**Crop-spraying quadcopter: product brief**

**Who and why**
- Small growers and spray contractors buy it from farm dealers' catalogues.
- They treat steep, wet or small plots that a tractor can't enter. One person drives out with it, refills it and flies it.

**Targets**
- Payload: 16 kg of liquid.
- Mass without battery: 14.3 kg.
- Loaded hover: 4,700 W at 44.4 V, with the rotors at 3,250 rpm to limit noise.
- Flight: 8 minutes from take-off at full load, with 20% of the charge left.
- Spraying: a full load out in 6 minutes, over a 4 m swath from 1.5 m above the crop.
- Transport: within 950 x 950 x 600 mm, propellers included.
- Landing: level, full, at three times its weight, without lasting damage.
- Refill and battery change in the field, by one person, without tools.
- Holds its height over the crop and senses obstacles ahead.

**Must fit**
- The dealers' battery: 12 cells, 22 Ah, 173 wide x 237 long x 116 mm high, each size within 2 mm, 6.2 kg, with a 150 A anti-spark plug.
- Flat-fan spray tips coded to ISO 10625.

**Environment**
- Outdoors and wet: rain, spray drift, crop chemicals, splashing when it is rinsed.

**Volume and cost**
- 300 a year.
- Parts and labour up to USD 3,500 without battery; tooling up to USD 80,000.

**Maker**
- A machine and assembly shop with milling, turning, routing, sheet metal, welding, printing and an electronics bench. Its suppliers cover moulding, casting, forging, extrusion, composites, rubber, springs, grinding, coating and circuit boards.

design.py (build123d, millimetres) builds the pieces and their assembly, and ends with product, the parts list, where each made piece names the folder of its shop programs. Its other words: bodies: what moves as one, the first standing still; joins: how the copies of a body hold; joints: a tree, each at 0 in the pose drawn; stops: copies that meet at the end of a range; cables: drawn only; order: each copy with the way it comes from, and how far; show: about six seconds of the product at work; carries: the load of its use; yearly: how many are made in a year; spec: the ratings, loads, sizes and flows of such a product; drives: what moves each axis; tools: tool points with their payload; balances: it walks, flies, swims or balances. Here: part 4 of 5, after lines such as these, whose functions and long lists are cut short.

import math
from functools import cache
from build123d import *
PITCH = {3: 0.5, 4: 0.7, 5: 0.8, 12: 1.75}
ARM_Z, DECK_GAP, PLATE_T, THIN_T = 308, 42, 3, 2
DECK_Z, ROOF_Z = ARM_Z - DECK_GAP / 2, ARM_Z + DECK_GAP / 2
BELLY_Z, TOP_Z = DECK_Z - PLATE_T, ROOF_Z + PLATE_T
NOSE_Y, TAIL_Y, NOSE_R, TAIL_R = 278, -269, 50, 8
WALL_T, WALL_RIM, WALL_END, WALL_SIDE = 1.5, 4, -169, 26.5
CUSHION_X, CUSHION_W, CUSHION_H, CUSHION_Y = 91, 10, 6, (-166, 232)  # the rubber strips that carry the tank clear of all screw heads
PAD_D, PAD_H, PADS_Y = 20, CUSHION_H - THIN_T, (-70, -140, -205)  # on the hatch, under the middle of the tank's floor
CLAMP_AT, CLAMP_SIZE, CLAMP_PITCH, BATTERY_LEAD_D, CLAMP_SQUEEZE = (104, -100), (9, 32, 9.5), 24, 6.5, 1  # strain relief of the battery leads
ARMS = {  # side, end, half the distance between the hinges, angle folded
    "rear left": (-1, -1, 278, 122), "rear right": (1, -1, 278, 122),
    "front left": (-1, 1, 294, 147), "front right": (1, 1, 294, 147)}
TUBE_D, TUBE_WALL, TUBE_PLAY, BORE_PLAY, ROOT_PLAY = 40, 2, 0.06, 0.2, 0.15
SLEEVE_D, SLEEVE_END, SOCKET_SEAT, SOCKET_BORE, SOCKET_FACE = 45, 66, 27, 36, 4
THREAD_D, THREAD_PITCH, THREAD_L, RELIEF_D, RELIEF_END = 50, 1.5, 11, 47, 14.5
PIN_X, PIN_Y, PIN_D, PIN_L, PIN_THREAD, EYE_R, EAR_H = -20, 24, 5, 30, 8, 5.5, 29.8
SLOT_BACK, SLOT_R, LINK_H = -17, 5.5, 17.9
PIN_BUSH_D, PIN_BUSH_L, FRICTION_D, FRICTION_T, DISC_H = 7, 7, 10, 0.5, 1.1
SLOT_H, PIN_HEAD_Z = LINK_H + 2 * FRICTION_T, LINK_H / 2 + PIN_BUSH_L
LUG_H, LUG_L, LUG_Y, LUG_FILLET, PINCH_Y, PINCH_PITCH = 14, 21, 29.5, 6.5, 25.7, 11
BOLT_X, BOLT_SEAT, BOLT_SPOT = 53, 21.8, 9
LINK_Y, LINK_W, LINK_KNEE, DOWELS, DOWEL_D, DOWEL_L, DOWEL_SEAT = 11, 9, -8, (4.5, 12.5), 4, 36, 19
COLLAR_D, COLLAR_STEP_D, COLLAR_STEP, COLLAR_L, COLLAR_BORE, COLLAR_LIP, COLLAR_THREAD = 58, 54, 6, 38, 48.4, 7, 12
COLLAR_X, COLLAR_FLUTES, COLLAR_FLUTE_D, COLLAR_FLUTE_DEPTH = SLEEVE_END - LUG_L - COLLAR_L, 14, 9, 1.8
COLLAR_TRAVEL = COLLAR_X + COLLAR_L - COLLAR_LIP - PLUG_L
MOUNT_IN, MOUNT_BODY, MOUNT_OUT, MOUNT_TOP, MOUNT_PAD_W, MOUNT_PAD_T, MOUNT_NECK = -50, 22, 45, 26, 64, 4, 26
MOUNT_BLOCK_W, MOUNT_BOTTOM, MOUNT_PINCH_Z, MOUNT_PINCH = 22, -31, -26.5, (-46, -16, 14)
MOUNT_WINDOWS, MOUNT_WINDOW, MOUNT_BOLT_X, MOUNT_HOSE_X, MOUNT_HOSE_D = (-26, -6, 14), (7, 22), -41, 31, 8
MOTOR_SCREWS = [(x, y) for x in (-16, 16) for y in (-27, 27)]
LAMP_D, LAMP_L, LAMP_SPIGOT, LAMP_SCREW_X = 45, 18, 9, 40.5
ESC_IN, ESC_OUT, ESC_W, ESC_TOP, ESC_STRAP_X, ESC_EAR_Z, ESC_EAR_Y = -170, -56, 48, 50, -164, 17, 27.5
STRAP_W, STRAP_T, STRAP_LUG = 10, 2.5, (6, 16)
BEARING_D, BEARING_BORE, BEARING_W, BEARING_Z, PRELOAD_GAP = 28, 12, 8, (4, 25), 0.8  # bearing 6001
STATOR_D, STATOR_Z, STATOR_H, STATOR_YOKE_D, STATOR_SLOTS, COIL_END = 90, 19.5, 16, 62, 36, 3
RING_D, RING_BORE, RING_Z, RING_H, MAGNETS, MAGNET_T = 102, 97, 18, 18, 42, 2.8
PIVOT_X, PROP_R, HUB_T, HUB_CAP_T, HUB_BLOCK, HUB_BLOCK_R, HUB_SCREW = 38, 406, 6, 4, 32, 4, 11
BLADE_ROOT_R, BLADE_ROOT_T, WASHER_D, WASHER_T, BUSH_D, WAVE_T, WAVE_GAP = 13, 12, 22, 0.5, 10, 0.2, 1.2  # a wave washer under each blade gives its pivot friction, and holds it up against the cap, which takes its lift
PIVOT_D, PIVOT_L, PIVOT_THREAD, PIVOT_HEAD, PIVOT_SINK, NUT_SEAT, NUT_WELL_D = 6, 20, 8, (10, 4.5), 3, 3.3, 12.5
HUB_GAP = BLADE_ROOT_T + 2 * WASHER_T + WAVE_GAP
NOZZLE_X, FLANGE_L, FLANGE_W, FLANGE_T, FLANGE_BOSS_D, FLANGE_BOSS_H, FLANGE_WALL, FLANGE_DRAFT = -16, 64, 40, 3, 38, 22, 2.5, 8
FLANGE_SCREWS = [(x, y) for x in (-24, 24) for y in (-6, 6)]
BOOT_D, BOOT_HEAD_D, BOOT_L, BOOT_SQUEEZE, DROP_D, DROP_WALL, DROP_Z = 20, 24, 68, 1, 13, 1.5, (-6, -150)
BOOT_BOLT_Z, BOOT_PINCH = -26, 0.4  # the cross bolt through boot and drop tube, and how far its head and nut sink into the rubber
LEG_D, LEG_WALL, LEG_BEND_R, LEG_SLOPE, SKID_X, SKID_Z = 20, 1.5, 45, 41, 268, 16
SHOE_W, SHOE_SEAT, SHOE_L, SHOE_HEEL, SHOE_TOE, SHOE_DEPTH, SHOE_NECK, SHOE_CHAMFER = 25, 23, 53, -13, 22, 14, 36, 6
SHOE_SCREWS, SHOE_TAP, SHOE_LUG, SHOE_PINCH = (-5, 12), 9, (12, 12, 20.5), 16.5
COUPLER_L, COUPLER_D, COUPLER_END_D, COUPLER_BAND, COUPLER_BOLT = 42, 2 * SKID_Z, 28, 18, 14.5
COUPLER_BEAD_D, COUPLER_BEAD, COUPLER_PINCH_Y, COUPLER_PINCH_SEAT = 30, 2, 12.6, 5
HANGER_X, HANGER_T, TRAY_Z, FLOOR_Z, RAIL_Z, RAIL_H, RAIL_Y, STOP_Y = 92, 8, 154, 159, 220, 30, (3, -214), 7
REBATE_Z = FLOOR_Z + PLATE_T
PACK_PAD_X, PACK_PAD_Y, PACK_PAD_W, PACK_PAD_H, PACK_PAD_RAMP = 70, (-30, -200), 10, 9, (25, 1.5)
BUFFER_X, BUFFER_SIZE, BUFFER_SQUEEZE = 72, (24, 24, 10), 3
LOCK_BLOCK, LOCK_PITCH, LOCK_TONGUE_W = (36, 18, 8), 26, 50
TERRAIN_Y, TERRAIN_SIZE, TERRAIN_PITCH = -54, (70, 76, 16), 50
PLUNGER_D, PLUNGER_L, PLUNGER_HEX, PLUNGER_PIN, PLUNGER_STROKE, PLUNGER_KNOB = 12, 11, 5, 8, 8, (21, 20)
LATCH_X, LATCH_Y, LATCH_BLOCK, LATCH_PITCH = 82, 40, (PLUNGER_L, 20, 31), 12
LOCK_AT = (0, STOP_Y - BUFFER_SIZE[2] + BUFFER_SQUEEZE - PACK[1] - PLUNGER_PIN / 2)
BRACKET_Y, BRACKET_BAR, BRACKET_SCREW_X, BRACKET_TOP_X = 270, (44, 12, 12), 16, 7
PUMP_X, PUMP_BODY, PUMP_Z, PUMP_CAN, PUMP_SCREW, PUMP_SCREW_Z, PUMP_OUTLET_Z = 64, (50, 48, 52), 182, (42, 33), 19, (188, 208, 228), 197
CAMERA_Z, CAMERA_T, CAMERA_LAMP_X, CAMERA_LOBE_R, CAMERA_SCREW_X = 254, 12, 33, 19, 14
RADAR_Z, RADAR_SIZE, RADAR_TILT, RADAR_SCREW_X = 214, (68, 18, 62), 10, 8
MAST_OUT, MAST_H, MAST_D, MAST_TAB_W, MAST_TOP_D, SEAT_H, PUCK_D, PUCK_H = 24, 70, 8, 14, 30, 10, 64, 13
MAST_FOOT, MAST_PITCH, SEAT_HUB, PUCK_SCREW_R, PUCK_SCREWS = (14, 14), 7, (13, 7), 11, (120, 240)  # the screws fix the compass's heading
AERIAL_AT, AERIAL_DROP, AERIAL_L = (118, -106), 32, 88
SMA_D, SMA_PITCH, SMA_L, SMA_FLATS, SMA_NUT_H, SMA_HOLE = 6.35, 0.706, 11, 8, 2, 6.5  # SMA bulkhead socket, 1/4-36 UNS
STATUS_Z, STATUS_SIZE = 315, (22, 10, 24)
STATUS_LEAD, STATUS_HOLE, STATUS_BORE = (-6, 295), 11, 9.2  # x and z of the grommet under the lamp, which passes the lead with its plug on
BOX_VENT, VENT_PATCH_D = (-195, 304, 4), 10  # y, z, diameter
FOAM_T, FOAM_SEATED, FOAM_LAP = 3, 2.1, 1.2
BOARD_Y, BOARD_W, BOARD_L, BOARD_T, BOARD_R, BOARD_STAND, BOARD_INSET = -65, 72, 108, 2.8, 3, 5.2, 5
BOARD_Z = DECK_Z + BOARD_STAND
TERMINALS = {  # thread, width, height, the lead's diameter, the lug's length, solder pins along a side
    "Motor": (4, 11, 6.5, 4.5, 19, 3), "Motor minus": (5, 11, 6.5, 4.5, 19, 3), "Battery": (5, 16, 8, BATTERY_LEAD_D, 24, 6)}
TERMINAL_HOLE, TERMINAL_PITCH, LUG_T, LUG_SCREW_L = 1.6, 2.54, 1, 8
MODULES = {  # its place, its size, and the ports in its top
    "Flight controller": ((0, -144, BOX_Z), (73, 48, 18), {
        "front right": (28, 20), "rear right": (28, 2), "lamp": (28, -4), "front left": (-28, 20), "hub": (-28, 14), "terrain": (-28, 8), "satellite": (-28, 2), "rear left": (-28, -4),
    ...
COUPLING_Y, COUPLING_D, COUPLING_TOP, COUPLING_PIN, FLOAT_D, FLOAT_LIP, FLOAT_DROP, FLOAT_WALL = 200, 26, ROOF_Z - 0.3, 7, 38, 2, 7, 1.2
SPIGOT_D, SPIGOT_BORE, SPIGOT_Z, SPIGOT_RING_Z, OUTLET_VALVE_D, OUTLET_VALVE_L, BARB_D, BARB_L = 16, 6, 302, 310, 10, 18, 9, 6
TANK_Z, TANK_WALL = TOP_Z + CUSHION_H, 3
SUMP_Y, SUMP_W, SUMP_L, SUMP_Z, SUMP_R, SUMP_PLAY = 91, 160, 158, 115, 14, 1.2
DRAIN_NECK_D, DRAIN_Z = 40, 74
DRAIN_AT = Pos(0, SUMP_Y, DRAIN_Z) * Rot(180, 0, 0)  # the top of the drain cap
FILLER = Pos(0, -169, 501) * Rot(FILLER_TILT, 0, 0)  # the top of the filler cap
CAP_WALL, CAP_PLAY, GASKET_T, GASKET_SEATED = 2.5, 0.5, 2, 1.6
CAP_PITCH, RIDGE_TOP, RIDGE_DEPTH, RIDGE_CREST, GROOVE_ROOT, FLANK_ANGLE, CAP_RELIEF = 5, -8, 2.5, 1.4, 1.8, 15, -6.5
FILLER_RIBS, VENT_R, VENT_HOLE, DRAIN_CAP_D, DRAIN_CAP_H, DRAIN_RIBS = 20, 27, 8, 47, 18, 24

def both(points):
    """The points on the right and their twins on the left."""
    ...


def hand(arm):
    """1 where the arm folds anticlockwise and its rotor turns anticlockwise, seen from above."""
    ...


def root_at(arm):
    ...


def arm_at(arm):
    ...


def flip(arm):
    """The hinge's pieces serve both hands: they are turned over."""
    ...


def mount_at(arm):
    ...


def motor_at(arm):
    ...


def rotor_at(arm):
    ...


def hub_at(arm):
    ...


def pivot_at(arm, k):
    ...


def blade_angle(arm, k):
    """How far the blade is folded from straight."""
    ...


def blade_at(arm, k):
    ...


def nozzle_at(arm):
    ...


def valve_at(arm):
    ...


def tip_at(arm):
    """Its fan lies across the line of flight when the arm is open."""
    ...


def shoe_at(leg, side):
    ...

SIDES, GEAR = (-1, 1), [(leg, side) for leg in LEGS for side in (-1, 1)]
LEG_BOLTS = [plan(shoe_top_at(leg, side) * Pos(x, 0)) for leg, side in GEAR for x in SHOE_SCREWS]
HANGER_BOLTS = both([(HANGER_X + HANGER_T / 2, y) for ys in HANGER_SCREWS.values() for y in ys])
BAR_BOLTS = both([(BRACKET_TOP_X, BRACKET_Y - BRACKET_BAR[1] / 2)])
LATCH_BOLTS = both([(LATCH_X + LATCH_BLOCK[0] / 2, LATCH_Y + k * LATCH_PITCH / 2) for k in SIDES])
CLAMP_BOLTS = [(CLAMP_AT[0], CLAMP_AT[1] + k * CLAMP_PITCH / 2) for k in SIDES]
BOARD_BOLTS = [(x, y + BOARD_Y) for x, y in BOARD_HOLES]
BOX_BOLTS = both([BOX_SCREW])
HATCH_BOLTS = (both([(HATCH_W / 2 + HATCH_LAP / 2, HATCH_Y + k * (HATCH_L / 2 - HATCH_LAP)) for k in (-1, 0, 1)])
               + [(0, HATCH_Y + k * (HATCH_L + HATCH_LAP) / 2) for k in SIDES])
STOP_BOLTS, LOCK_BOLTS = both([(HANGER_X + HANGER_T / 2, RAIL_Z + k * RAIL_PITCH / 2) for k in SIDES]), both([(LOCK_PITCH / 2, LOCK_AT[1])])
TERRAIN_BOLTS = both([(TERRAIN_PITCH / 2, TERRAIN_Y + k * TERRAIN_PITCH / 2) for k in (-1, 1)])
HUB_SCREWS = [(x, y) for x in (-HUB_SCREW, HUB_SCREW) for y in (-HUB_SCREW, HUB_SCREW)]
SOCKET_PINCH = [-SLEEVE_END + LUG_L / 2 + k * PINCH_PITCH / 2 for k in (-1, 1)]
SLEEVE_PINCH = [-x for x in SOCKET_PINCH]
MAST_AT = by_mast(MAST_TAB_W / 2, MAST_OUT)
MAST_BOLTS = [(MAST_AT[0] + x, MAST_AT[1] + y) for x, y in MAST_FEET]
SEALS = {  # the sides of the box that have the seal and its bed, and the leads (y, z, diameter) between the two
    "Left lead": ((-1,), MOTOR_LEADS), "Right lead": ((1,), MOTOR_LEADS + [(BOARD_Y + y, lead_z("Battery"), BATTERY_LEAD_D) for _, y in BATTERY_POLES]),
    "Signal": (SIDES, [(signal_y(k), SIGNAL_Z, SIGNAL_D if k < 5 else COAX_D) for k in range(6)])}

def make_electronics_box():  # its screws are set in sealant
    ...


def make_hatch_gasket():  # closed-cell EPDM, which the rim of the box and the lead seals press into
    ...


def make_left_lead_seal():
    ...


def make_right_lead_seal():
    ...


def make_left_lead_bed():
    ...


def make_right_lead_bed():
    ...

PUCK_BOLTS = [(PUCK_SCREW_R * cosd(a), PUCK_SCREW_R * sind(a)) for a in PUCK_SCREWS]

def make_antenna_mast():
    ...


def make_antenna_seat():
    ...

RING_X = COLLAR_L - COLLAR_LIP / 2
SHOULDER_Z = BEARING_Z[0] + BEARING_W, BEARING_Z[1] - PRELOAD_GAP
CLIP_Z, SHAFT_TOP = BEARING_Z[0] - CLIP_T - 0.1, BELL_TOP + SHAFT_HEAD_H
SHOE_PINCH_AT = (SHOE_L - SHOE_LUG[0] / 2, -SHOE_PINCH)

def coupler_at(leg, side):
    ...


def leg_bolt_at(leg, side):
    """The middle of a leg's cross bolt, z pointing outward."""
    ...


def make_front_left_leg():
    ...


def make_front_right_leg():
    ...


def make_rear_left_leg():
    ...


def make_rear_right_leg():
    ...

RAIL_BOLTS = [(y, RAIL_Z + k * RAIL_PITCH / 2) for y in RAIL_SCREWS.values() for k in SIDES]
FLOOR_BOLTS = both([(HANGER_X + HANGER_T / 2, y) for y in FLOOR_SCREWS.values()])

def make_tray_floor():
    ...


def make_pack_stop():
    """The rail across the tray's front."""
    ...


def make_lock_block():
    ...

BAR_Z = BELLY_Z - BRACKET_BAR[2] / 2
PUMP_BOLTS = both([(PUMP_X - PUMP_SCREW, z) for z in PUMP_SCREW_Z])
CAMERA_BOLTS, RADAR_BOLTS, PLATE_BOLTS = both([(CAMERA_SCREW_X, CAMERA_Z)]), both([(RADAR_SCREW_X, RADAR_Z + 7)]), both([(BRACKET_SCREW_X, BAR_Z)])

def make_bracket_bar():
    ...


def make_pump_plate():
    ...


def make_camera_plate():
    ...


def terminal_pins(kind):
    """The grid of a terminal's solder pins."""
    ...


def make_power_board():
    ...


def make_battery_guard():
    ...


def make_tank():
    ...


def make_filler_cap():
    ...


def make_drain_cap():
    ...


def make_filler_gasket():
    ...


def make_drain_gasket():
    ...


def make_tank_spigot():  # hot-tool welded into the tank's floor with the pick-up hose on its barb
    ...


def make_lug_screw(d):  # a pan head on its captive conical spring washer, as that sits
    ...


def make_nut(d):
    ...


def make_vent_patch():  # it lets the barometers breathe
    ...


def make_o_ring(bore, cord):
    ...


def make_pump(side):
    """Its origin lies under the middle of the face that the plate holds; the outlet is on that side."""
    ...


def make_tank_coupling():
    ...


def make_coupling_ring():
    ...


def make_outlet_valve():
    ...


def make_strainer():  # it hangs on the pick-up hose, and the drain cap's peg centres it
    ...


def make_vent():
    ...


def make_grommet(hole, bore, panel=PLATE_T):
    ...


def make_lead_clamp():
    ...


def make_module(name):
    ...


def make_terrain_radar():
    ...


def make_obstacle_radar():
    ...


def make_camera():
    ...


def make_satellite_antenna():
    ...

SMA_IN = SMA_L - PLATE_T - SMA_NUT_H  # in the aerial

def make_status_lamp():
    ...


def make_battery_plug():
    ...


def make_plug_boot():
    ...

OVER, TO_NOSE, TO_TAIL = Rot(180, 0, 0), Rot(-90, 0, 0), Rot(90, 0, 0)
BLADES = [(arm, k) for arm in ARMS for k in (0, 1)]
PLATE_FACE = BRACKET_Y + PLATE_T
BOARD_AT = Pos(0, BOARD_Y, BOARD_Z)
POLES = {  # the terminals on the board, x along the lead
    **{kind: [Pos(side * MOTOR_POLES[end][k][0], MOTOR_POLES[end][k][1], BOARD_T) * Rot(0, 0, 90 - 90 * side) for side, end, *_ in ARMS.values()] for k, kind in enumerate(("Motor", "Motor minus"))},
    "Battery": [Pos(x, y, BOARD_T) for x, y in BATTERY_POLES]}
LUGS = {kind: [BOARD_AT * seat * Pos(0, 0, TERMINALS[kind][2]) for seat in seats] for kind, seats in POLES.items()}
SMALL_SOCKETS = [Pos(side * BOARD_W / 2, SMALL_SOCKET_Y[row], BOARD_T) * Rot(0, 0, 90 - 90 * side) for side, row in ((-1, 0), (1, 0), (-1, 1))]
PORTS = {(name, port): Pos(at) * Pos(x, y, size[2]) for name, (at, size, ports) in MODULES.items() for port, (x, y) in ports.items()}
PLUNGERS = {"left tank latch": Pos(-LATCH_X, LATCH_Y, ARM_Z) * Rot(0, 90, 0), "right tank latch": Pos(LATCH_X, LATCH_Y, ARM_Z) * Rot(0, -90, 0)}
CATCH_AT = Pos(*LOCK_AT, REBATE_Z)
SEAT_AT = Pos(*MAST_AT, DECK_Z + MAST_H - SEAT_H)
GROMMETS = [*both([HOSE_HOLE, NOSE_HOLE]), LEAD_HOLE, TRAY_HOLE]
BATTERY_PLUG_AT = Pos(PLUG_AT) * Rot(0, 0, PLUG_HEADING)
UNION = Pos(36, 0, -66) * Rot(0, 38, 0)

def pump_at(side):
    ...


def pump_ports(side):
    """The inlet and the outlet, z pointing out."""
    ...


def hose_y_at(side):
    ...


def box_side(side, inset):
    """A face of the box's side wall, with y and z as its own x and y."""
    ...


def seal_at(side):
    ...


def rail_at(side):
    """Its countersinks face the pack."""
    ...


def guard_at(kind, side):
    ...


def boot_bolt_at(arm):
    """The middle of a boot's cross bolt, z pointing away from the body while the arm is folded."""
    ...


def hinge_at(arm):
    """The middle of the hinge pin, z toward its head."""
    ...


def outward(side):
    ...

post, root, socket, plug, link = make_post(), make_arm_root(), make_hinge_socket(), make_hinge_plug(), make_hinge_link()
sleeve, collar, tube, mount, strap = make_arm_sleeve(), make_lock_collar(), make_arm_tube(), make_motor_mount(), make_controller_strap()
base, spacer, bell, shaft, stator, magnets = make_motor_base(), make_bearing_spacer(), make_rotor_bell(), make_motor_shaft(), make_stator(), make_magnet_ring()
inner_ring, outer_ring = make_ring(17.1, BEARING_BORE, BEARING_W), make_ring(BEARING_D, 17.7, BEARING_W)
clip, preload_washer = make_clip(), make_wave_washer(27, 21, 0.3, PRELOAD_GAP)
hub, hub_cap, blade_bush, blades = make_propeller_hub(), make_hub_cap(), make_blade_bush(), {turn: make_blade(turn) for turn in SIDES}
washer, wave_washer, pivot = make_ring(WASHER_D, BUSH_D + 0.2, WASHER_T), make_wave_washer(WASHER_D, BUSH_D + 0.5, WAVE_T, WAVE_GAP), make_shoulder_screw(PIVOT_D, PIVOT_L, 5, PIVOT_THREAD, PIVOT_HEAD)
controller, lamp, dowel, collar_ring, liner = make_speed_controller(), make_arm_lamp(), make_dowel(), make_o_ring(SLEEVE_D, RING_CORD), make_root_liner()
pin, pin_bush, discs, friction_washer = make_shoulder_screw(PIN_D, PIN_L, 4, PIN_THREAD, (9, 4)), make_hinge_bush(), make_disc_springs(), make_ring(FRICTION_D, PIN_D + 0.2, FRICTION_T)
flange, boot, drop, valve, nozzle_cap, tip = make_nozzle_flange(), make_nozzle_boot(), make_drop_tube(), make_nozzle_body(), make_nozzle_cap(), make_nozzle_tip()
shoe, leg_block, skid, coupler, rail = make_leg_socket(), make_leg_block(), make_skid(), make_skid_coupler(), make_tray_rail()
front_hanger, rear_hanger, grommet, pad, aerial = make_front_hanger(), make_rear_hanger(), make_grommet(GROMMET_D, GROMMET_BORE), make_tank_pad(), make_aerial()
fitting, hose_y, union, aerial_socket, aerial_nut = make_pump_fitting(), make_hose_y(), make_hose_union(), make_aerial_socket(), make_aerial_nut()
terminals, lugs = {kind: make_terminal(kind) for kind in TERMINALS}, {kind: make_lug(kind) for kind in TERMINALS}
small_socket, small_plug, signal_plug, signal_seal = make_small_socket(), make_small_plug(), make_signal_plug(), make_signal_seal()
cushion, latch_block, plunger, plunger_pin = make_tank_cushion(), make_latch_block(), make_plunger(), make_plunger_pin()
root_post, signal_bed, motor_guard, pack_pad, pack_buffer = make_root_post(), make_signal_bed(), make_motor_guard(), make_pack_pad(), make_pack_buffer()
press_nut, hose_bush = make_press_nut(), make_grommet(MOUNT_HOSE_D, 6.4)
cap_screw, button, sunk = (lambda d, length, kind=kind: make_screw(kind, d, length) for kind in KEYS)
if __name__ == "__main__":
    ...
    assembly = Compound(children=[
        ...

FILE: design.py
        *[Pos(x, y, TOP_Z + THIN_T) * button(3, 8) for x, y in HATCH_BOLTS],  # Hatch screw
        *[Pos(x, y, ROOF_Z) * press_nut for x, y in HATCH_BOLTS],  # Hatch nut
        *[Pos(x, y, BELLY_Z) * grommet for x, y in GROMMETS],  # Grommet
        Pos(*CLAMP_AT, ROOF_Z) * make_lead_clamp(),  # Lead clamp-1
        *[Pos(x, y, TOP_Z) * button(3, 10) for x, y in CLAMP_BOLTS],  # Clamp screw
        *[Pos(0, y, TOP_Z + THIN_T) * OVER * pad for y in PADS_Y],  # Tank pad
        *[Pos(side * CUSHION_X, sum(CUSHION_Y) / 2, TOP_Z + CUSHION_H / 2) * cushion for side in SIDES],  # Tank cushion
        *[Pos(side * (LATCH_X + LATCH_BLOCK[0] / 2), LATCH_Y, DECK_Z) * latch_block for side in SIDES],  # Latch block
        *[Pos(x, y, BELLY_Z) * OVER * button(3, 10) for x, y in LATCH_BOLTS],  # Latch screw
        *[place * plunger for place in PLUNGERS.values()],  # Plunger
        *[place * plunger_pin for place in PLUNGERS.values()],  # Plunger pin
        Location() * make_electronics_box(),  # Electronics box-1
        Pos(0, 0, TOP_Z - FOAM_T) * make_hatch_gasket(),  # Hatch gasket-1
        seal_at(-1) * make_left_lead_seal(),  # Left lead seal-1
        seal_at(1) * make_right_lead_seal(),  # Right lead seal-1
        *[seal_at(side) * signal_seal for side in SIDES],  # Signal seal
        seal_at(-1) * make_left_lead_bed(),  # Left lead bed-1
        seal_at(1) * make_right_lead_bed(),  # Right lead bed-1
        *[seal_at(side) * signal_bed for side in SIDES],  # Signal bed
        box_side(1, 0) * Pos(*BOX_VENT[:2]) * make_vent_patch(),  # Vent patch-1
        BOARD_AT * make_power_board(),  # Power board-1
        *[Pos(x, y, BELLY_Z) * OVER * button(3, 16) for x, y in BOARD_BOLTS + BOX_BOLTS],  # Box screw
        *[Pos(x, y, BOARD_Z + BOARD_T) * make_nut(3) for x, y in BOARD_BOLTS],  # Board nut
        *[Pos(x, y, BOARD_Z) * make_nut(3) for x, y in BOX_BOLTS],  # Box nut
        *[BOARD_AT * seat * terminals["Motor"] for seat in POLES["Motor"]],  # Motor terminal
        *[place * lugs["Motor"] for place in LUGS["Motor"]],  # Motor lug
        *[place * Pos(0, 0, LUG_T) * make_lug_screw(4) for place in LUGS["Motor"]],  # Motor lug screw
        *[BOARD_AT * seat * terminals["Motor minus"] for seat in POLES["Motor minus"]],  # Motor minus terminal
        *[place * lugs["Motor minus"] for place in LUGS["Motor minus"]],  # Motor minus lug
        *[place * Pos(0, 0, LUG_T) * make_lug_screw(5) for place in LUGS["Motor minus"]],  # Motor minus lug screw
        *[guard_at("Motor", side) * motor_guard for side in SIDES],  # Motor guard
        guard_at("Battery", 1) * make_battery_guard(),  # Battery guard-1
        *[BOARD_AT * seat * terminals["Battery"] for seat in POLES["Battery"]],  # Battery terminal
        *[place * lugs["Battery"] for place in LUGS["Battery"]],  # Battery lug
        *[place * Pos(0, 0, LUG_T) * make_lug_screw(5) for place in LUGS["Battery"]],  # Battery lug screw
        *[BOARD_AT * place * small_socket for place in SMALL_SOCKETS],  # Small socket
        *[BOARD_AT * place * small_plug for place in SMALL_SOCKETS],  # Small plug
        Pos(MODULES["Flight controller"][0]) * make_module("Flight controller"),  # Flight controller-1
        Pos(MODULES["Radio receiver"][0]) * make_module("Radio receiver"),  # Radio receiver-1
        Pos(MODULES["Power module"][0]) * make_module("Power module"),  # Power module-1
        Pos(MODULES["Sensor hub"][0]) * make_module("Sensor hub"),  # Sensor hub-1
        *[place * signal_plug for place in PORTS.values()],  # Signal plug
        Pos(*MAST_AT, DECK_Z) * make_antenna_mast(),  # Antenna mast-1
        *[Pos(x, y, BELLY_Z) * OVER * button(3, 10) for x, y in MAST_BOLTS],  # Mast screw
        SEAT_AT * make_antenna_seat(),  # Antenna seat-1
        SEAT_AT * Pos(SEAT_HUB[0] / 2, 0, SEAT_HUB[1] / 2) * outward(1) * button(3, 10),  # Seat screw-1
        SEAT_AT * Pos(0, 0, SEAT_H) * make_satellite_antenna(),  # Satellite antenna-1
        *[SEAT_AT * Pos(x, y, SEAT_HUB[1]) * OVER * button(3, 8) for x, y in PUCK_BOLTS],  # Antenna screw
        *[Pos(side * AERIAL_AT[0], AERIAL_AT[1], DECK_Z) * Rot(0, 0, 90 - 90 * side) * aerial_socket for side in SIDES],  # Aerial socket
        *[Pos(x, y, BELLY_Z - SMA_NUT_H) * aerial_nut for x, y in both([AERIAL_AT])],  # Aerial nut
        *[Pos(x, y, BELLY_Z - SMA_NUT_H) * aerial for x, y in both([AERIAL_AT])],  # Aerial
        Pos(0, TAIL_Y - WALL_T / 2, STATUS_Z) * TO_TAIL * make_status_lamp(),  # Status lamp-1
        Pos(STATUS_LEAD[0], TAIL_Y - WALL_T / 2, STATUS_LEAD[1]) * TO_NOSE * make_grommet(STATUS_HOLE, STATUS_BORE, WALL_T),  # Lamp grommet-1
        BATTERY_PLUG_AT * make_battery_plug(),  # Battery plug-1
        BATTERY_PLUG_AT * make_plug_boot(),  # Plug boot-1
        *[shoe_at(leg, side) * shoe for leg, side in GEAR],  # Leg socket
        *[Pos(x, y, TOP_Z) * cap_screw(4, 55) for x, y in LEG_BOLTS],  # Leg socket bolt
        *[shoe_at(leg, side) * Pos(SHOE_PINCH_AT[0], -SHOE_LUG[1] / 2, SHOE_PINCH_AT[1]) * TO_TAIL * cap_screw(3, 12) for leg, side in GEAR],  # Leg pinch screw
        *[leg_bolt_at(leg, side) * Pos(0, 0, -SHOE_W / 2) * OVER * cap_screw(4, 35) for leg, side in GEAR],  # Leg bolt
        *[leg_bolt_at(leg, side) * Pos(0, 0, SHOE_W / 2) * make_nut(4) for leg, side in GEAR],  # Leg nut
        Location() * make_front_left_leg(),  # Front left leg-1
        Location() * make_front_right_leg(),  # Front right leg-1
        Location() * make_rear_left_leg(),  # Rear left leg-1
        Location() * make_rear_right_leg(),  # Rear right leg-1
        *[Pos(side * SKID_X, 0, SKID_Z) * skid for side in SIDES],  # Skid
        *[coupler_at(leg, side) * coupler for leg, side in GEAR],  # Skid coupler
        *[coupler_at(leg, side) * Pos(COUPLER_END_D / 2, 0, k * COUPLER_BOLT) * outward(1) * button(3, 35) for leg, side in GEAR for k in SIDES],  # Coupler bolt
        *[coupler_at(leg, side) * Pos(-COUPLER_END_D / 2, 0, k * COUPLER_BOLT) * outward(-1) * make_nut(3) for leg, side in GEAR for k in SIDES],  # Coupler nut
        *[coupler_at(leg, side) * Pos(COUPLER_PINCH_SEAT, COUPLER_PINCH_Y, 0) * outward(1) * cap_screw(3, 12) for leg, side in GEAR],  # Coupler pinch screw
        *[Pos(side * (HANGER_X + HANGER_T / 2), 0, 0) * front_hanger for side in SIDES],  # Front hanger
        *[Pos(side * (HANGER_X + HANGER_T / 2), 0, 0) * rear_hanger for side in SIDES],  # Rear hanger
        *[Pos(x, y, DECK_Z) * button(4, 10) for x, y in HANGER_BOLTS],  # Hanger screw
        *[rail_at(side) * rail for side in SIDES],  # Tray rail
        *[Pos(side * (HANGER_X - PLATE_T), y, z) * outward(-side) * sunk(3, 10) for side in SIDES for y, z in RAIL_BOLTS],  # Rail screw
        Pos(0, 0, FLOOR_Z) * make_tray_floor(),  # Tray floor-1
        *[Pos(x, y, FLOOR_Z) * OVER * button(3, 10) for x, y in FLOOR_BOLTS],  # Floor screw
        Pos(0, STOP_Y, RAIL_Z) * TO_NOSE * make_pack_stop(),  # Pack stop-1
        *[Pos(x, STOP_Y + PLATE_T, z) * TO_NOSE * button(3, 10) for x, z in STOP_BOLTS],  # Stop screw
        *[Pos(side * BUFFER_X, STOP_Y, RAIL_Z) * TO_TAIL * pack_buffer for side in SIDES],  # Pack buffer
        *[Pos(side * PACK_PAD_X - PACK_PAD_W / 2, 0, BELLY_Z) * Plane.YZ.location * pack_pad for side in SIDES],  # Pack pad
        Pos(*LOCK_AT, FLOOR_Z - LOCK_BLOCK[2] / 2) * make_lock_block(),  # Lock block-1
        *[Pos(x, y, REBATE_Z) * sunk(3, 10) for x, y in LOCK_BOLTS],  # Lock block screw
        CATCH_AT * plunger,  # Pack catch-1
        CATCH_AT * plunger_pin,  # Catch pin-1
        Pos(0, TERRAIN_Y, FLOOR_Z) * OVER * make_terrain_radar(),  # Terrain radar-1
        *[Pos(x, y, FLOOR_Z + PLATE_T) * sunk(3, 10) for x, y in TERRAIN_BOLTS],  # Terrain radar screw
        Pos(0, BRACKET_Y - BRACKET_BAR[1] / 2, BAR_Z) * make_bracket_bar(),  # Bracket bar-1
        *[Pos(x, y, DECK_Z) * button(3, 10) for x, y in BAR_BOLTS],  # Nose deck screw
        Pos(0, PLATE_FACE, 0) * TO_TAIL * make_pump_plate(),  # Pump plate-1
        *[Pos(x, PLATE_FACE, z) * TO_NOSE * button(3, 10) for x, z in PUMP_BOLTS + PLATE_BOLTS],  # Pump plate screw
        pump_at(-1) * make_pump(-1),  # Left pump-1
        pump_at(1) * make_pump(1),  # Right pump-1
        *[port * fitting for side in SIDES for port in pump_ports(side)],  # Pump fitting
        *[hose_y_at(side) * hose_y for side in SIDES],  # Hose Y
        Pos(0, PLATE_FACE, CAMERA_Z) * TO_NOSE * make_camera(),  # Camera-1
        Pos(0, PLATE_FACE + CAMERA_T, CAMERA_Z) * TO_NOSE * make_camera_plate(),  # Camera plate-1
        *[Pos(x, PLATE_FACE + CAMERA_T + THIN_T, z) * TO_NOSE * button(3, 25) for x, z in CAMERA_BOLTS],  # Camera screw
        *[Pos(x, BRACKET_Y, z) * TO_TAIL * make_nut(3) for x, z in CAMERA_BOLTS],  # Camera nut
        Pos(0, PLATE_FACE, RADAR_Z) * make_obstacle_radar(),  # Obstacle radar-1
        *[Pos(x, BRACKET_Y, z) * TO_TAIL * button(3, 10) for x, z in RADAR_BOLTS],  # Obstacle radar screw
        Pos(0, COUPLING_Y, 0) * make_tank_coupling(),  # Tank coupling-1
        Pos(0, COUPLING_Y, BELLY_Z) * make_coupling_ring(),  # Coupling bellows-1
        Location() * make_tank(),  # Tank-1
        Pos(0, COUPLING_Y, 0) * make_tank_spigot(),  # Tank spigot-1
        Pos(0, COUPLING_Y, SPIGOT_RING_Z) * make_o_ring(13, 1.5),  # Spigot ring-1
        Pos(0, COUPLING_Y, SPIGOT_Z) * make_outlet_valve(),  # Outlet valve-1
        FILLER * make_filler_cap(),  # Filler cap-1
        FILLER * Pos(0, 0, -CAP_WALL - GASKET_T) * make_filler_gasket(),  # Filler gasket-1
        FILLER * Pos(VENT_R, 0, 0) * make_vent(),  # Cap vent-1
        DRAIN_AT * make_drain_cap(),  # Drain cap-1
        DRAIN_AT * Pos(0, 0, -CAP_WALL - GASKET_T) * make_drain_gasket(),  # Drain gasket-1
        Pos(0, SUMP_Y, DRAIN_Z + CAP_WALL) * make_strainer(),  # Strainer-1
        *[root_at(arm) * flip(arm) * socket for arm in ARMS],  # Hinge socket
        *[root_at(arm) * flip(arm) * Pos(x, PINCH_Y, LUG_H / 2) * cap_screw(3, 12) for arm in ARMS for x in SOCKET_PINCH],  # Socket pinch screw
        *[root_at(arm) * Pos(-BOLT_X, 0, BOLT_SEAT) * cap_screw(4, 50) for arm in ARMS],  # Socket bolt
        *[root_at(arm) * Pos(-BOLT_X, 0, -BOLT_SEAT) * OVER * make_nut(4) for arm in ARMS],  # Socket nut
        *[hinge_at(arm) * Pos(0, 0, PIN_HEAD_Z) * pin for arm in ARMS],  # Hinge pin
        *[hinge_at(arm) * Pos(0, 0, LINK_H / 2) * pin_bush for arm in ARMS],  # Hinge bush
        *[hinge_at(arm) * Pos(0, 0, -SLOT_H / 2) * friction_washer for arm in ARMS],  # Friction washer
        *[hinge_at(arm) * Pos(0, 0, -EAR_H / 2) * OVER * discs for arm in ARMS],  # Disc springs
        *[hinge_at(arm) * Pos(0, 0, -EAR_H / 2 - DISC_H) * OVER * make_nut(4) for arm in ARMS],  # Hinge nut
        *[arm_at(arm) * flip(arm) * link for arm in ARMS],  # Hinge link
        *[arm_at(arm) * flip(arm) * plug for arm in ARMS],  # Hinge plug
        *[arm_at(arm) * flip(arm) * Pos(x, LINK_Y, -DOWEL_L / 2) * dowel for arm in ARMS for x in DOWELS],  # Link dowel
        *[arm_at(arm) * flip(arm) * sleeve for arm in ARMS],  # Arm sleeve
        *[arm_at(arm) * flip(arm) * Pos(x, PINCH_Y, LUG_H / 2) * cap_screw(3, 12) for arm in ARMS for x in SLEEVE_PINCH],  # Sleeve pinch screw
        *[arm_at(arm) * Pos(BOLT_X, 0, BOLT_SEAT) * cap_screw(4, 50) for arm in ARMS],  # Sleeve bolt
        *[arm_at(arm) * Pos(BOLT_X, 0, -BOLT_SEAT) * OVER * make_nut(4) for arm in ARMS],  # Sleeve nut
        *[arm_at(arm) * Pos(COLLAR_X, 0, 0) * collar for arm in ARMS],  # Lock collar
        *[arm_at(arm) * Pos(COLLAR_X + RING_X, 0, 0) * outward(1) * collar_ring for arm in ARMS],  # Collar ring
        *[arm_at(arm) * tube for arm in ARMS],  # Arm tube
        *[mount_at(arm) * mount for arm in ARMS],  # Motor mount
        *[mount_at(arm) * Pos(x, -MOUNT_BLOCK_W / 2, MOUNT_PINCH_Z) * TO_TAIL * cap_screw(3, 20) for arm in ARMS for x in MOUNT_PINCH],  # Mount pinch screw
        *[mount_at(arm) * flip(arm) * Pos(MOUNT_BOLT_X, -SLEEVE_D / 2, 0) * TO_TAIL * cap_screw(3, 50) for arm in ARMS],  # Mount bolt
        *[mount_at(arm) * flip(arm) * Pos(MOUNT_BOLT_X, SLEEVE_D / 2, 0) * TO_NOSE * make_nut(3) for arm in ARMS],  # Mount nut
        *[mount_at(arm) * Pos(MOUNT_OUT, 0, 0) * lamp for arm in ARMS],  # Arm lamp
        *[mount_at(arm) * Pos(LAMP_SCREW_X, side * SLEEVE_D / 2, 0) * Rot(-90 * side, 0, 0) * button(3, 10) for arm in ARMS for side in SIDES],  # Lamp screw
        *[mount_at(arm) * controller for arm in ARMS],  # Speed controller
        *[mount_at(arm) * Pos(ESC_STRAP_X, 0, 0) * strap for arm in ARMS],  # Controller strap
        *[mount_at(arm) * Pos(ESC_STRAP_X, side * ESC_EAR_Y, STRAP_LUG[0]) * OVER * cap_screw(3, 20) for arm in ARMS for side in SIDES],  # Strap screw
        *[motor_at(arm) * base for arm in ARMS],  # Motor base
        *[motor_at(arm) * Pos(x, y, -MOUNT_PAD_T) * OVER * cap_screw(4, 12) for arm in ARMS for x, y in MOTOR_SCREWS],  # Motor screw
        *[motor_at(arm) * Pos(0, 0, STATOR_Z) * stator for arm in ARMS],  # Motor stator
        *[motor_at(arm) * Pos(0, 0, z) * outer_ring for arm in ARMS for z in BEARING_Z],  # Bearing outer ring
        *[rotor_at(arm) * Pos(0, 0, z) * inner_ring for arm in ARMS for z in BEARING_Z],  # Bearing inner ring
        *[rotor_at(arm) * Pos(0, 0, SHOULDER_Z[0]) * spacer for arm in ARMS],  # Bearing spacer
        *[motor_at(arm) * Pos(0, 0, SHOULDER_Z[1]) * preload_washer for arm in ARMS],  # Preload washer
        *[rotor_at(arm) * bell for arm in ARMS],  # Rotor bell
        *[rotor_at(arm) * Pos(0, 0, RING_Z) * magnets for arm in ARMS],  # Motor rotor
        *[rotor_at(arm) * shaft for arm in ARMS],  # Motor shaft
        *[rotor_at(arm) * Pos(0, 0, CLIP_Z) * clip for arm in ARMS],  # Shaft clip
        *[hub_at(arm) * hub for arm in ARMS],  # Propeller hub
        *[hub_at(arm) * Pos(0, 0, HUB_T + HUB_GAP) * hub_cap for arm in ARMS],  # Hub cap
        *[hub_at(arm) * Pos(x, y, HUB_T + HUB_GAP + HUB_CAP_T) * cap_screw(4, 30) for arm in ARMS for x, y in HUB_SCREWS],  # Hub screw
        *[pivot_at(arm, k) * blade_bush for arm, k in BLADES],  # Blade bush
        *[pivot_at(arm, k) * Pos(0, 0, z) * washer for arm, k in BLADES for z in (WAVE_GAP, HUB_GAP - WASHER_T)],  # Blade washer
        *[pivot_at(arm, k) * wave_washer for arm, k in BLADES],  # Wave washer
        *[pivot_at(arm, k) * Pos(0, 0, PIVOT_SINK - HUB_T) * OVER * pivot for arm, k in BLADES],  # Blade screw
        *[pivot_at(arm, k) * Pos(0, 0, HUB_GAP + NUT_SEAT) * make_nut(5) for arm, k in BLADES],  # Blade nut
        *[blade_at(arm, k) * blades[1] for arm, k in BLADES if hand(arm) > 0],  # Blade CCW
        *[blade_at(arm, k) * blades[-1] for arm, k in BLADES if hand(arm) < 0],  # Blade CW
        *[nozzle_at(arm) * flange for arm in ARMS],  # Nozzle flange
        *[nozzle_at(arm) * Pos(x, y, -FLANGE_T) * OVER * button(3, 8) for arm in ARMS for x, y in FLANGE_SCREWS],  # Flange screw
        *[nozzle_at(arm) * boot for arm in ARMS],  # Nozzle boot
        *[nozzle_at(arm) * drop for arm in ARMS],  # Drop tube
        *[boot_bolt_at(arm) * Pos(0, 0, BOOT_D / 2 - BOOT_PINCH) * button(3, 25) for arm in ARMS],  # Boot bolt
        *[boot_bolt_at(arm) * OVER * Pos(0, 0, BOOT_D / 2 - BOOT_PINCH) * make_nut(3) for arm in ARMS],  # Boot nut
        *[valve_at(arm) * valve for arm in ARMS],  # Nozzle body
        *[valve_at(arm) * nozzle_cap for arm in ARMS],  # Nozzle cap
        *[tip_at(arm) * tip for arm in ARMS],  # Nozzle tip
        *[mount_at(arm) * UNION * union for arm in ARMS],  # Hose union
        *[mount_at(arm) * Pos(MOUNT_HOSE_X, 0, -SLEEVE_D / 2) * hose_bush for arm in ARMS],  # Hose bush
    ])


# ---------------------------------------------------------------- the product

X, Y, Z = Vector(1, 0, 0), Vector(0, 1, 0), Vector(0, 0, 1)


def copies(piece, count, group=0):
    """The names of one group of a piece's copies."""
    return [f"{piece}-{group * count + k + 1}" for k in range(count)]


def of(arm, *pieces):
    """The copies that one arm has of these pieces; a piece that it has several of comes with their number."""
    return [name for p in pieces for name in copies(*((p, 1) if isinstance(p, str) else p), list(ARMS).index(arm))]


def blade_of(arm, k):
    twins = [a for a in ARMS if hand(a) == hand(arm)]
    return f"Blade {'CCW' if hand(arm) > 0 else 'CW'}-{2 * twins.index(arm) + k + 1}"


def leg_name(leg, side):
    return f"{leg.title()} {'left' if side < 0 else 'right'} leg-1"


def point(place, *offset):
    return [round(v, 3) for v in (place * Pos(*offset) if offset else place).position]


def way(place, local=Z):
    return [round(v, 5) for v in (place * Pos(local)).position - place.position]


def put(names, direction=None, travel=40):
    return {"put": [names] if isinstance(names, str) else names, **({"from": list(direction), "travel": travel} if direction else {})}

def group(name, *steps):
    return {"group": name, "steps": list(steps)}


def made(material, finish, **more):
    return {"material": material, "finish": finish, **more}


def unit(name, finish, grams, material="ABS", **more):
    return {"bought": name, "finish": finish, "material": material, "grams": grams, **more}


def thread(male, d, start, end, pitch=None):
    return {"male": male, "d": d, "pitch": pitch or PITCH[d], "from": list(start), "to": list(end)}


def fastener(name, finish="stainless steel"):
    return {"bought": name, "material": "stainless steel 304", "finish": finish}


ALLOY, LAMINATE, BLACK, CARBON, PLASTIC = "aluminium 6061-T6", "phenolic laminate", "black anodised", "#1d1e21 plastic", "#202022 plastic"
PIECES = {
    **{name: made(LAMINATE, CARBON) for name in ("Lower plate", "Upper plate", "Hatch", "Arm tube", "Drop tube", "Tray rail", "Tray floor", "Pack stop", "Pump plate", "Camera plate")},
    **{name: made(ALLOY, BLACK) for name in ("Post", "Leg block", "Antenna mast", "Antenna seat", "Leg socket", "Front hanger", "Rear hanger", "Bracket bar", "Hinge plug", "Arm sleeve",
                                             "Motor mount", "Controller strap", "Motor base", "Rotor bell", "Propeller hub", "Hub cap", "Skid", "Latch block", "Lock block", "Root liner",
                                             "Front left leg", "Front right leg", "Rear left leg", "Rear right leg")},
    "Nose wall": made("aluminium 5052-H32", BLACK), "Tail wall": made("aluminium 5052-H32", BLACK),
    "Arm root": made("PPS-GF40", CARBON), "Nozzle flange": made("PA6-GF30", PLASTIC), "Nozzle boot": made("rubber EPDM", "black rubber"),
    "Hinge socket": made(ALLOY, BLACK, threads=[thread(True, THREAD_D, (0, 0, 0), (-THREAD_L, 0, 0), THREAD_PITCH)]),
    "Lock collar": made(ALLOY, BLACK, threads=[thread(False, THREAD_D, (0, 0, 0), (COLLAR_THREAD, 0, 0), THREAD_PITCH)]),
    "Hinge link": made("aluminium 7075-T6", BLACK), "Bearing spacer": made(ALLOY, "aluminium"), "Root post": made(ALLOY, "aluminium"),
    "Motor shaft": made("stainless steel 303", "stainless steel"), "Blade bush": made("stainless steel 303", "stainless steel"), "Hinge bush": made("stainless steel 303", "stainless steel"),
    "Skid coupler": made("PA6", PLASTIC), "Power board": made("FR4", "green plastic"), "Tank spigot": made("HDPE", "white plastic"),
    "Tank": made("HDPE", "#e3202c plastic"), "Filler cap": made("PP", "#151517 plastic"), "Drain cap": made("PP", "#f1e6e6 plastic"),  # UV-stabilised grades
    **{name: made("rubber EPDM", "black rubber") for name in ("Filler gasket", "Drain gasket", "Tank cushion", *(f"{name} {half}" for name in SEALS for half in ("seal", "bed")))},
    "Electronics box": made("PC-ABS V0", PLASTIC), **{name: made("foam", "black rubber") for name in ("Hatch gasket", "Pack pad", "Pack buffer")},
    "Motor guard": made("PA12", "white plastic"), "Battery guard": made("PA12", "white plastic"),
}
for name, piece in PIECES.items():
    piece["folder"] = name.lower().replace(" ", "_")
MOTOR = "frameless outrunner motor 9016, 36 slots, 42 poles, 120 rpm/V, 44.4 V 3 kW, sensorless"
PLUNGER = "stainless indexing plunger M12 with its spring, pin 8 x 8, with rest position"
BATTERY_PLUG = "anti-spark battery plug AS150U with its boot, 44.4 V 150 A"
PUMP = "brushless diaphragm pump with driver, 44.4 V 60 W, 3.5 L/min, 1 MPa"
# Screws into metal go in with medium thread locker, which is kept off the polycarbonate lamps; the hexagon nuts lock themselves.
PIECES |= {
    **{name: fastener("ISO7380 M3x10") for name in ("Upper deck screw", "Lower deck screw", "Nose deck screw", "Latch screw", "Mast screw", "Seat screw", "Floor screw",
                                                   "Pump plate screw", "Obstacle radar screw", "Lamp screw", "Clamp screw", "Stop screw")},
    **{name: fastener("ISO7380 M3x8") for name in ("Hatch screw", "Flange screw", "Antenna screw")},
    **{name: fastener("ISO10642 M3x10") for name in ("Sunk deck screw", "Terrain radar screw", "Rail screw", "Lock block screw")},
    **{name: fastener("ISO4762 M4x50") for name in ("Socket bolt", "Sleeve bolt")},
    **{name: fastener("ISO4762 M3x12") for name in ("Leg pinch screw", "Socket pinch screw", "Sleeve pinch screw", "Coupler pinch screw")},
    **{name: fastener("ISO4762 M3x20") for name in ("Mount pinch screw", "Strap screw")},
    **{name: fastener("ISO10511 M3") for name in ("Board nut", "Box nut", "Coupler nut", "Camera nut", "Mount nut", "Boot nut")},
    **{name: fastener("ISO10511 M4") for name in ("Socket nut", "Sleeve nut", "Hinge nut", "Leg nut")},
    "Box screw": fastener("ISO7380 M3x16"), "Hanger screw": fastener("ISO7380 M4x10"), "Camera screw": fastener("ISO7380 M3x25"), "Leg bolt": fastener("ISO4762 M4x35"),
    "Boot bolt": fastener("ISO7380 M3x25"),
    **{f"{kind} lug screw": unit(f"pan head screw M{d}x{LUG_SCREW_L} with captive conical spring washer", "stainless steel", grams, "stainless steel 304", threads=[thread(True, d, (0, 0, 0), (0, 0, d / 4 - LUG_SCREW_L))])
       for (kind, (d, *_)), grams in zip(TERMINALS.items(), (1.8, 3, 3))},
    "Coupler bolt": fastener("ISO7380 M3x35"), "Mount bolt": fastener("ISO4762 M3x50"), "Leg socket bolt": fastener("ISO4762 M4x55"),
    "Motor screw": fastener("ISO4762 M4x12"), "Hub screw": fastener("ISO4762 M4x30", "blackened steel"), "Blade nut": fastener("ISO7040 M5"),
    "Link dowel": fastener("ISO2338 4x36"),
    "Hinge pin": unit("socket shoulder screw 5 x 30, M4 x 8", "stainless steel", 7, "stainless steel 304", threads=[thread(True, 4, (0, 0, -PIN_L), (0, 0, -PIN_L - PIN_THREAD))]),
    "Blade screw": unit("socket shoulder screw 6 x 20, M5 x 8, class 12.9, zinc flake", "blackened steel", 8, "alloy steel 42CrMo4",
                        threads=[thread(True, 5, (0, 0, -PIVOT_L), (0, 0, -PIVOT_L - PIVOT_THREAD))]),
    "Disc springs": unit("two nested disc springs DIN 2093 A 10 x 5.2 x 0.5, 650 N", "stainless steel", 0.5, "stainless spring steel 301", flexible=True),
    "Friction washer": unit("friction washer 5.2 x 10 x 0.5", "#4a3b2c plastic", 0.1, "phenolic laminate"),
    "Wave washer": unit("wave spring washer 10.5 x 22 x 0.2, 1.7 free, 40 N", "stainless steel", 0.5, "stainless spring steel 301", flexible=True),
    "Preload washer": unit("bearing preload wave washer 21 x 27 x 0.3, 2.5 free, 60 N", "blackened steel", 0.5, "spring steel", flexible=True),
    **{name: unit(PLUNGER, "stainless steel", 12, "stainless steel 303", threads=[thread(True, PLUNGER_D, (0, 0, 0), (0, 0, -PLUNGER_L))]) for name in ("Plunger", "Pack catch")},
    **{name: unit(PLUNGER, PLASTIC, 11, "stainless steel 303") for name in ("Plunger pin", "Catch pin")},
    "Shaft clip": unit("retaining ring DIN 471 12 x 1", "blackened steel", 0.5, "spring steel", flexible=True),
    "Bearing outer ring": {"bought": "BEARING 6001"}, "Bearing inner ring": {"bought": "BEARING 6001"},  # 2RS, clearance C3
    "Collar ring": {"bought": "ORING 45x2", "material": "rubber EPDM"}, "Spigot ring": {"bought": "ORING 13x1.5", "material": "rubber FKM"}, "Tank pad": {"bought": f"FOOT {PAD_D}x{PAD_H}"},
    "Grommet": unit("cable grommet 20 x 16 for a 3 mm panel", "black rubber", 1, "rubber EPDM"),
    "Lamp grommet": unit("cable grommet 11 x 9.2 for a 1.5 mm panel", "black rubber", 0.3, "rubber EPDM"),
    "Hatch nut": unit("broaching press nut M3 for laminate", "stainless steel", 0.3, "stainless steel 303", threads=[thread(False, 3, (0, 0, 1.5), (0, 0, -1.5))]),
    "Lead clamp": unit("nylon saddle clamp for two 6.5 mm leads, with two M3 inserts", PLASTIC, 3, "PA6",
                       threads=[thread(False, 3, (0, k * CLAMP_PITCH / 2, 0), (0, k * CLAMP_PITCH / 2, -CLAMP_SIZE[2])) for k in SIDES]),
    "Hose bush": unit("grommet 8 x 6.4 for a 3 mm panel", "#2c3a8c plastic", 0.3, "rubber EPDM"),
    "Vent patch": unit("self-adhesive vent membrane 10 mm on a polyester carrier, IP67", "white plastic", 0.05, "PET"),
    "Blade washer": unit("PTFE thrust washer 10.2 x 22 x 0.5", "#303030 plastic", 0.3, "PTFE"),
    "Motor stator": unit(MOTOR, "copper", 410, "electrical steel M270-35A"),
    "Motor rotor": unit(MOTOR, "#232326 paint", 175, "mild steel S235"),
    "Blade CCW": unit("folding propeller blade 32 x 11 inch, anticlockwise, carbon-filled nylon", "#3a3b3f plastic", 84, "PA6-GF30"),
    "Blade CW": unit("folding propeller blade 32 x 11 inch, clockwise, carbon-filled nylon", "#3a3b3f plastic", 84, "PA6-GF30"),
    "Speed controller": unit("potted field-oriented speed controller (ESC) 44.4 V 80 A, IPX7, in a finned case", BLACK, 215, ALLOY,
                             threads=[thread(False, 3, (ESC_STRAP_X, y, ESC_EAR_Z), (ESC_STRAP_X, y, ESC_EAR_Z + 9)) for y in (-ESC_EAR_Y, ESC_EAR_Y)]),
    "Arm lamp": unit("LED navigation lamp 5 V 1 W for a 40 mm tube", "clear", 24, "PC",
                     threads=[thread(False, 3, (LAMP_SCREW_X - MOUNT_OUT, side * TUBE_D / 2, 0), (LAMP_SCREW_X - MOUNT_OUT, side * 12, 0)) for side in SIDES]),
    "Nozzle body": unit("nozzle body with anti-drip diaphragm valve, clamp for a 13 mm tube", PLASTIC, 30, "acetal (POM)"),
    "Nozzle cap": unit("quarter-turn nozzle cap with gasket", "#e5352d plastic", 7, "acetal (POM)"),
    "Nozzle tip": unit("flat fan tip 110-02, ISO 10625 yellow, 0.8 L/min at 3 bar", "#f2c21b plastic", 1, "acetal (POM)"),
    **{name: unit(f"{PUMP}, outlet {name.split()[0].lower()}", PLASTIC, 390, "PA6-GF30",
                  threads=[thread(False, 3, (-side * PUMP_SCREW, 0, z - PUMP_Z), (-side * PUMP_SCREW, -9, z - PUMP_Z)) for z in PUMP_SCREW_Z]
                  + [thread(False, 10, point(Pos(-pump_at(side).position) * port), point(Pos(-pump_at(side).position) * port, 0, 0, -8), 1) for port in pump_ports(side)])
       for name, side in (("Left pump", -1), ("Right pump", 1))},
    "Pump fitting": unit("push-in fitting M10x1 for 8 mm hose", "stainless steel", 12, "stainless steel 316", threads=[thread(True, 10, (0, 0, 0), (0, 0, -6), 1)]),
    "Hose Y": unit("push-in Y fitting 8-6-6", "#1c2238 plastic", 9, "acetal (POM)"), "Hose union": unit("push-in union for 6 mm hose", "#1c2238 plastic", 4, "acetal (POM)"),
    "Tank coupling": unit("flanged blind-mate coupling for a 16 mm valved spigot, with opening pin and two 8 mm outlets", PLASTIC, 40, "acetal (POM)"),
    "Coupling bellows": unit("bellows grommet 38 x 26 for a 3 mm panel", "black rubber", 4, "rubber EPDM"),
    "Outlet valve": unit("barbed poppet valve cartridge 10 x 18, pushed open, spring shut, FKM seat", "white plastic", 1.5, "acetal (POM)"),
    "Strainer": unit("suction strainer, 50 mesh, with 9 mm barb", "white plastic", 8, "PP"), "Cap vent": unit("snap-in tank breather valve", "white plastic", 1, "silicone"),
    "Flight controller": unit("agricultural flight controller JIYI K++, 5 V 3 W, three IMUs and two barometers", BLACK, 87, ALLOY),
    "Radio receiver": unit("2.4 GHz control and video receiver R12, 12 V 3 W", PLASTIC, 45),
    "Power module": unit("power module 44.4 V to 5 V 5 A and 12 V 4 A, with voltage sensing", BLACK, 45, ALLOY),
    "Sensor hub": unit("potted CAN hub 12 V, five sealed ports, IP67", PLASTIC, 20),
    "Satellite antenna": unit("GNSS receiver and compass 5 V 0.5 W", "#eeeeea plastic", 45, "ASA", threads=[thread(False, 3, (x, y, 0), (x, y, 6)) for x, y in PUCK_BOLTS]),
    "Status lamp": unit("LED status module 5 V 1 W", PLASTIC, 12),
    "Aerial": unit("hinged 2.4 GHz whip aerial with SMA plug", "black rubber", 9, threads=[thread(False, SMA_D, (0, 0, 0), (0, 0, -SMA_IN - 1), SMA_PITCH)]),
    "Aerial socket": unit("sealed right-angle SMA bulkhead socket for RG316", "brass", 4, "brass C360", threads=[thread(True, SMA_D, (0, 0, 0), (0, 0, -SMA_L), SMA_PITCH)]),
    "Aerial nut": unit("SMA panel nut 1/4-36", "brass", 0.4, "brass C360", threads=[thread(False, SMA_D, (0, 0, 0), (0, 0, SMA_NUT_H), SMA_PITCH)]),
    "Camera": unit("120 degree camera with two 8 W lamps, 12 V", "#3c3c40 plastic", 55),
    "Obstacle radar": unit("24 GHz obstacle radar 12 V 2 W on its foot", PLASTIC, 95, "ASA", threads=[thread(False, 3, (x, 0, 7), (x, 8, 7)) for x, _ in RADAR_BOLTS]),
    "Terrain radar": unit("24 GHz terrain radar 5 V 2 W", PLASTIC, 85, "ASA", threads=[thread(False, 3, (x, y - TERRAIN_Y, 0), (x, y - TERRAIN_Y, 8)) for x, y in TERRAIN_BOLTS]),
    "Battery plug": unit(BATTERY_PLUG, "#f3a81f plastic", 26, "PA6"), "Plug boot": unit(BATTERY_PLUG, PLASTIC, 4, "PA6"),
    **{f"{kind} terminal": unit(f"tinned screw terminal M{d} with {len(terminal_pins(kind))} solder pins, {amps} A", "stainless steel", grams, "brass C360", threads=[thread(False, d, (0, 0, height), (0, 0, 0))])
       for (kind, (d, _, height, *_)), amps, grams in zip(TERMINALS.items(), (120, 120, 320), (6, 6, 16))},
    **{f"{kind} lug": unit(f"tinned crimp ring lug M{d} for {gauge} AWG, sleeved", "stainless steel", grams, "copper")
       for (kind, (d, *_)), gauge, grams in zip(TERMINALS.items(), (10, 10, 8), (1.5, 1.7, 3.5))},
    "Signal plug": unit("keyed, sealed signal plug on its module's lead", "white plastic", 0.3, "PA6"),
    "Small socket": unit("board socket XT30PW-F, 15 A", "#f3c01f plastic", 2, "PA6"), "Small plug": unit("cable plug XT30-M, 15 A", "#f3c01f plastic", 1, "PA6"),
}

BODIES = {"frame": ["Lower plate-1"], "tank": ["Tank-1", "Tank spigot-1", "Spigot ring-1", "Outlet valve-1", "Strainer-1"],
          "filler cap": ["Filler cap-1", "Filler gasket-1", "Cap vent-1"], "drain cap": ["Drain cap-1", "Drain gasket-1"],
          **{name: [f"Plunger pin-{k + 1}"] for k, name in enumerate(PLUNGERS)}, "pack lock": ["Catch pin-1"]}
CAPS = {"filler cap": FILLER, "drain cap": DRAIN_AT}
OPENED = {f"{arm} fold": -ARMS[arm][3] for arm in ARMS}
SPREAD = {f"{arm} blade {k + 1}": -blade_angle(arm, k) for arm, k in BLADES}
UNLATCHED = {name: PLUNGER_STROKE for name in PLUNGERS}
JOINTS = [
    {"name": "tank lift", "type": "slide", "on": "frame", "moves": "tank", "at": [0, SUMP_Y, TANK_Z], "axis": [0, 0, 1], "range": [0, TOP_Z - DRAIN_Z + 10], "comes_out": True, "holds_by": "hand",
     "after": OPENED | UNLATCHED},
    *({"name": name, "type": "slide", "on": "frame", "moves": name, "at": point(place), "axis": way(place, -Z), "range": [0, PLUNGER_STROKE], "holds_by": [f"Plunger-{k + 1}", f"Plunger pin-{k + 1}"]}
      for k, (name, place) in enumerate(PLUNGERS.items())),
    {"name": "pack lock", "type": "slide", "on": "frame", "moves": "pack lock", "at": point(CATCH_AT), "axis": [0, 0, -1], "range": [0, PLUNGER_STROKE], "holds_by": ["Pack catch-1", "Catch pin-1"]},
    *({"name": name, "type": "screw", "on": "tank", "moves": name, "at": point(place), "axis": way(place), "pitch": CAP_PITCH, "range": [0, 4 * 360], "comes_out": True} for name, place in CAPS.items())]
SIGNAL_PLUGS = dict(zip(copies("Signal plug", len(PORTS)), (name for name, _ in PORTS)))
BOXED = ["Flight controller", "Radio receiver", "Power module"]
GUARD_COPIES = [*copies("Motor guard", 2), "Battery guard-1"]
TERMINAL_COPIES, LUG_COPIES, LUG_SCREWS = ([name for kind, seats in POLES.items() for name in copies(f"{kind} {part}", len(seats))] for part in ("terminal", "lug", "lug screw"))
BEDS, TOPS = ([f"Left lead {half}-1", f"Right lead {half}-1", *copies(f"Signal {half}", 2)] for half in ("bed", "seal"))
JOINS = [
    *([f"{name}-1", "Electronics box-1", "glue"] for name in (*BOXED, "Vent patch")), ["Hatch gasket-1", "Hatch-1", "glue"], ["Sensor hub-1", "Lower plate-1", "glue"], ["Status lamp-1", "Tail wall-1", "glue"],
    *([pad, "Hatch-1", "glue"] for pad in copies("Tank pad", len(PADS_Y))), *([strip, "Upper plate-1", "glue"] for strip in copies("Tank cushion", 2)),
    *([pad, "Lower plate-1", "glue"] for pad in copies("Pack pad", 2)), *([buffer, "Pack stop-1", "glue"] for buffer in copies("Pack buffer", 2)),
    *([guard, "Power board-1", "glue"] for guard in GUARD_COPIES),  # a dab of silicone
    *([part, "Power board-1", "solder"] for part in TERMINAL_COPIES + copies("Small socket", 3)),
    *([plug, socket, "press"] for plug, socket in zip(copies("Small plug", 3), copies("Small socket", 3))), *([plug, f"{name}-1", "press"] for plug, name in SIGNAL_PLUGS.items()),
    ["Tank coupling-1", "Coupling bellows-1", "press"], ["Coupling bellows-1", "Lower plate-1", "snap"],
    *([f"Skid coupler-{k + 1}", tube, "clamp"] for k, (leg, side) in enumerate(GEAR) for tube in (leg_name(leg, side), f"Skid-{SIDES.index(side) + 1}")),
    *([f"Leg socket-{k + 1}", leg_name(leg, side), "clamp"] for k, (leg, side) in enumerate(GEAR)),
    *([nut, "Upper plate-1", "press"] for nut in copies("Hatch nut", len(HATCH_BOLTS))),
    ["Tank spigot-1", "Tank-1", "weld"], ["Outlet valve-1", "Tank spigot-1", "press"], ["Cap vent-1", "Filler cap-1", "snap"]]
LOCK_TURNS = round((COLLAR_TRAVEL - COLLAR_X) / THREAD_PITCH)  # on the socket's thread
OUTER_BLADES = {name: angle for name, angle in SPREAD.items() if "rear" in name and name.endswith("1")}
STOPS = [{"joint": name, "at": at, "between": [f"Plunger pin-{k + 1}", f"Plunger-{k + 1}"]} for k, name in enumerate(PLUNGERS) for at in (0, PLUNGER_STROKE)]
STOPS += [{"joint": "pack lock", "at": at, "between": ["Catch pin-1", "Pack catch-1"]} for at in (0, PLUNGER_STROKE)]
DRIVES = []
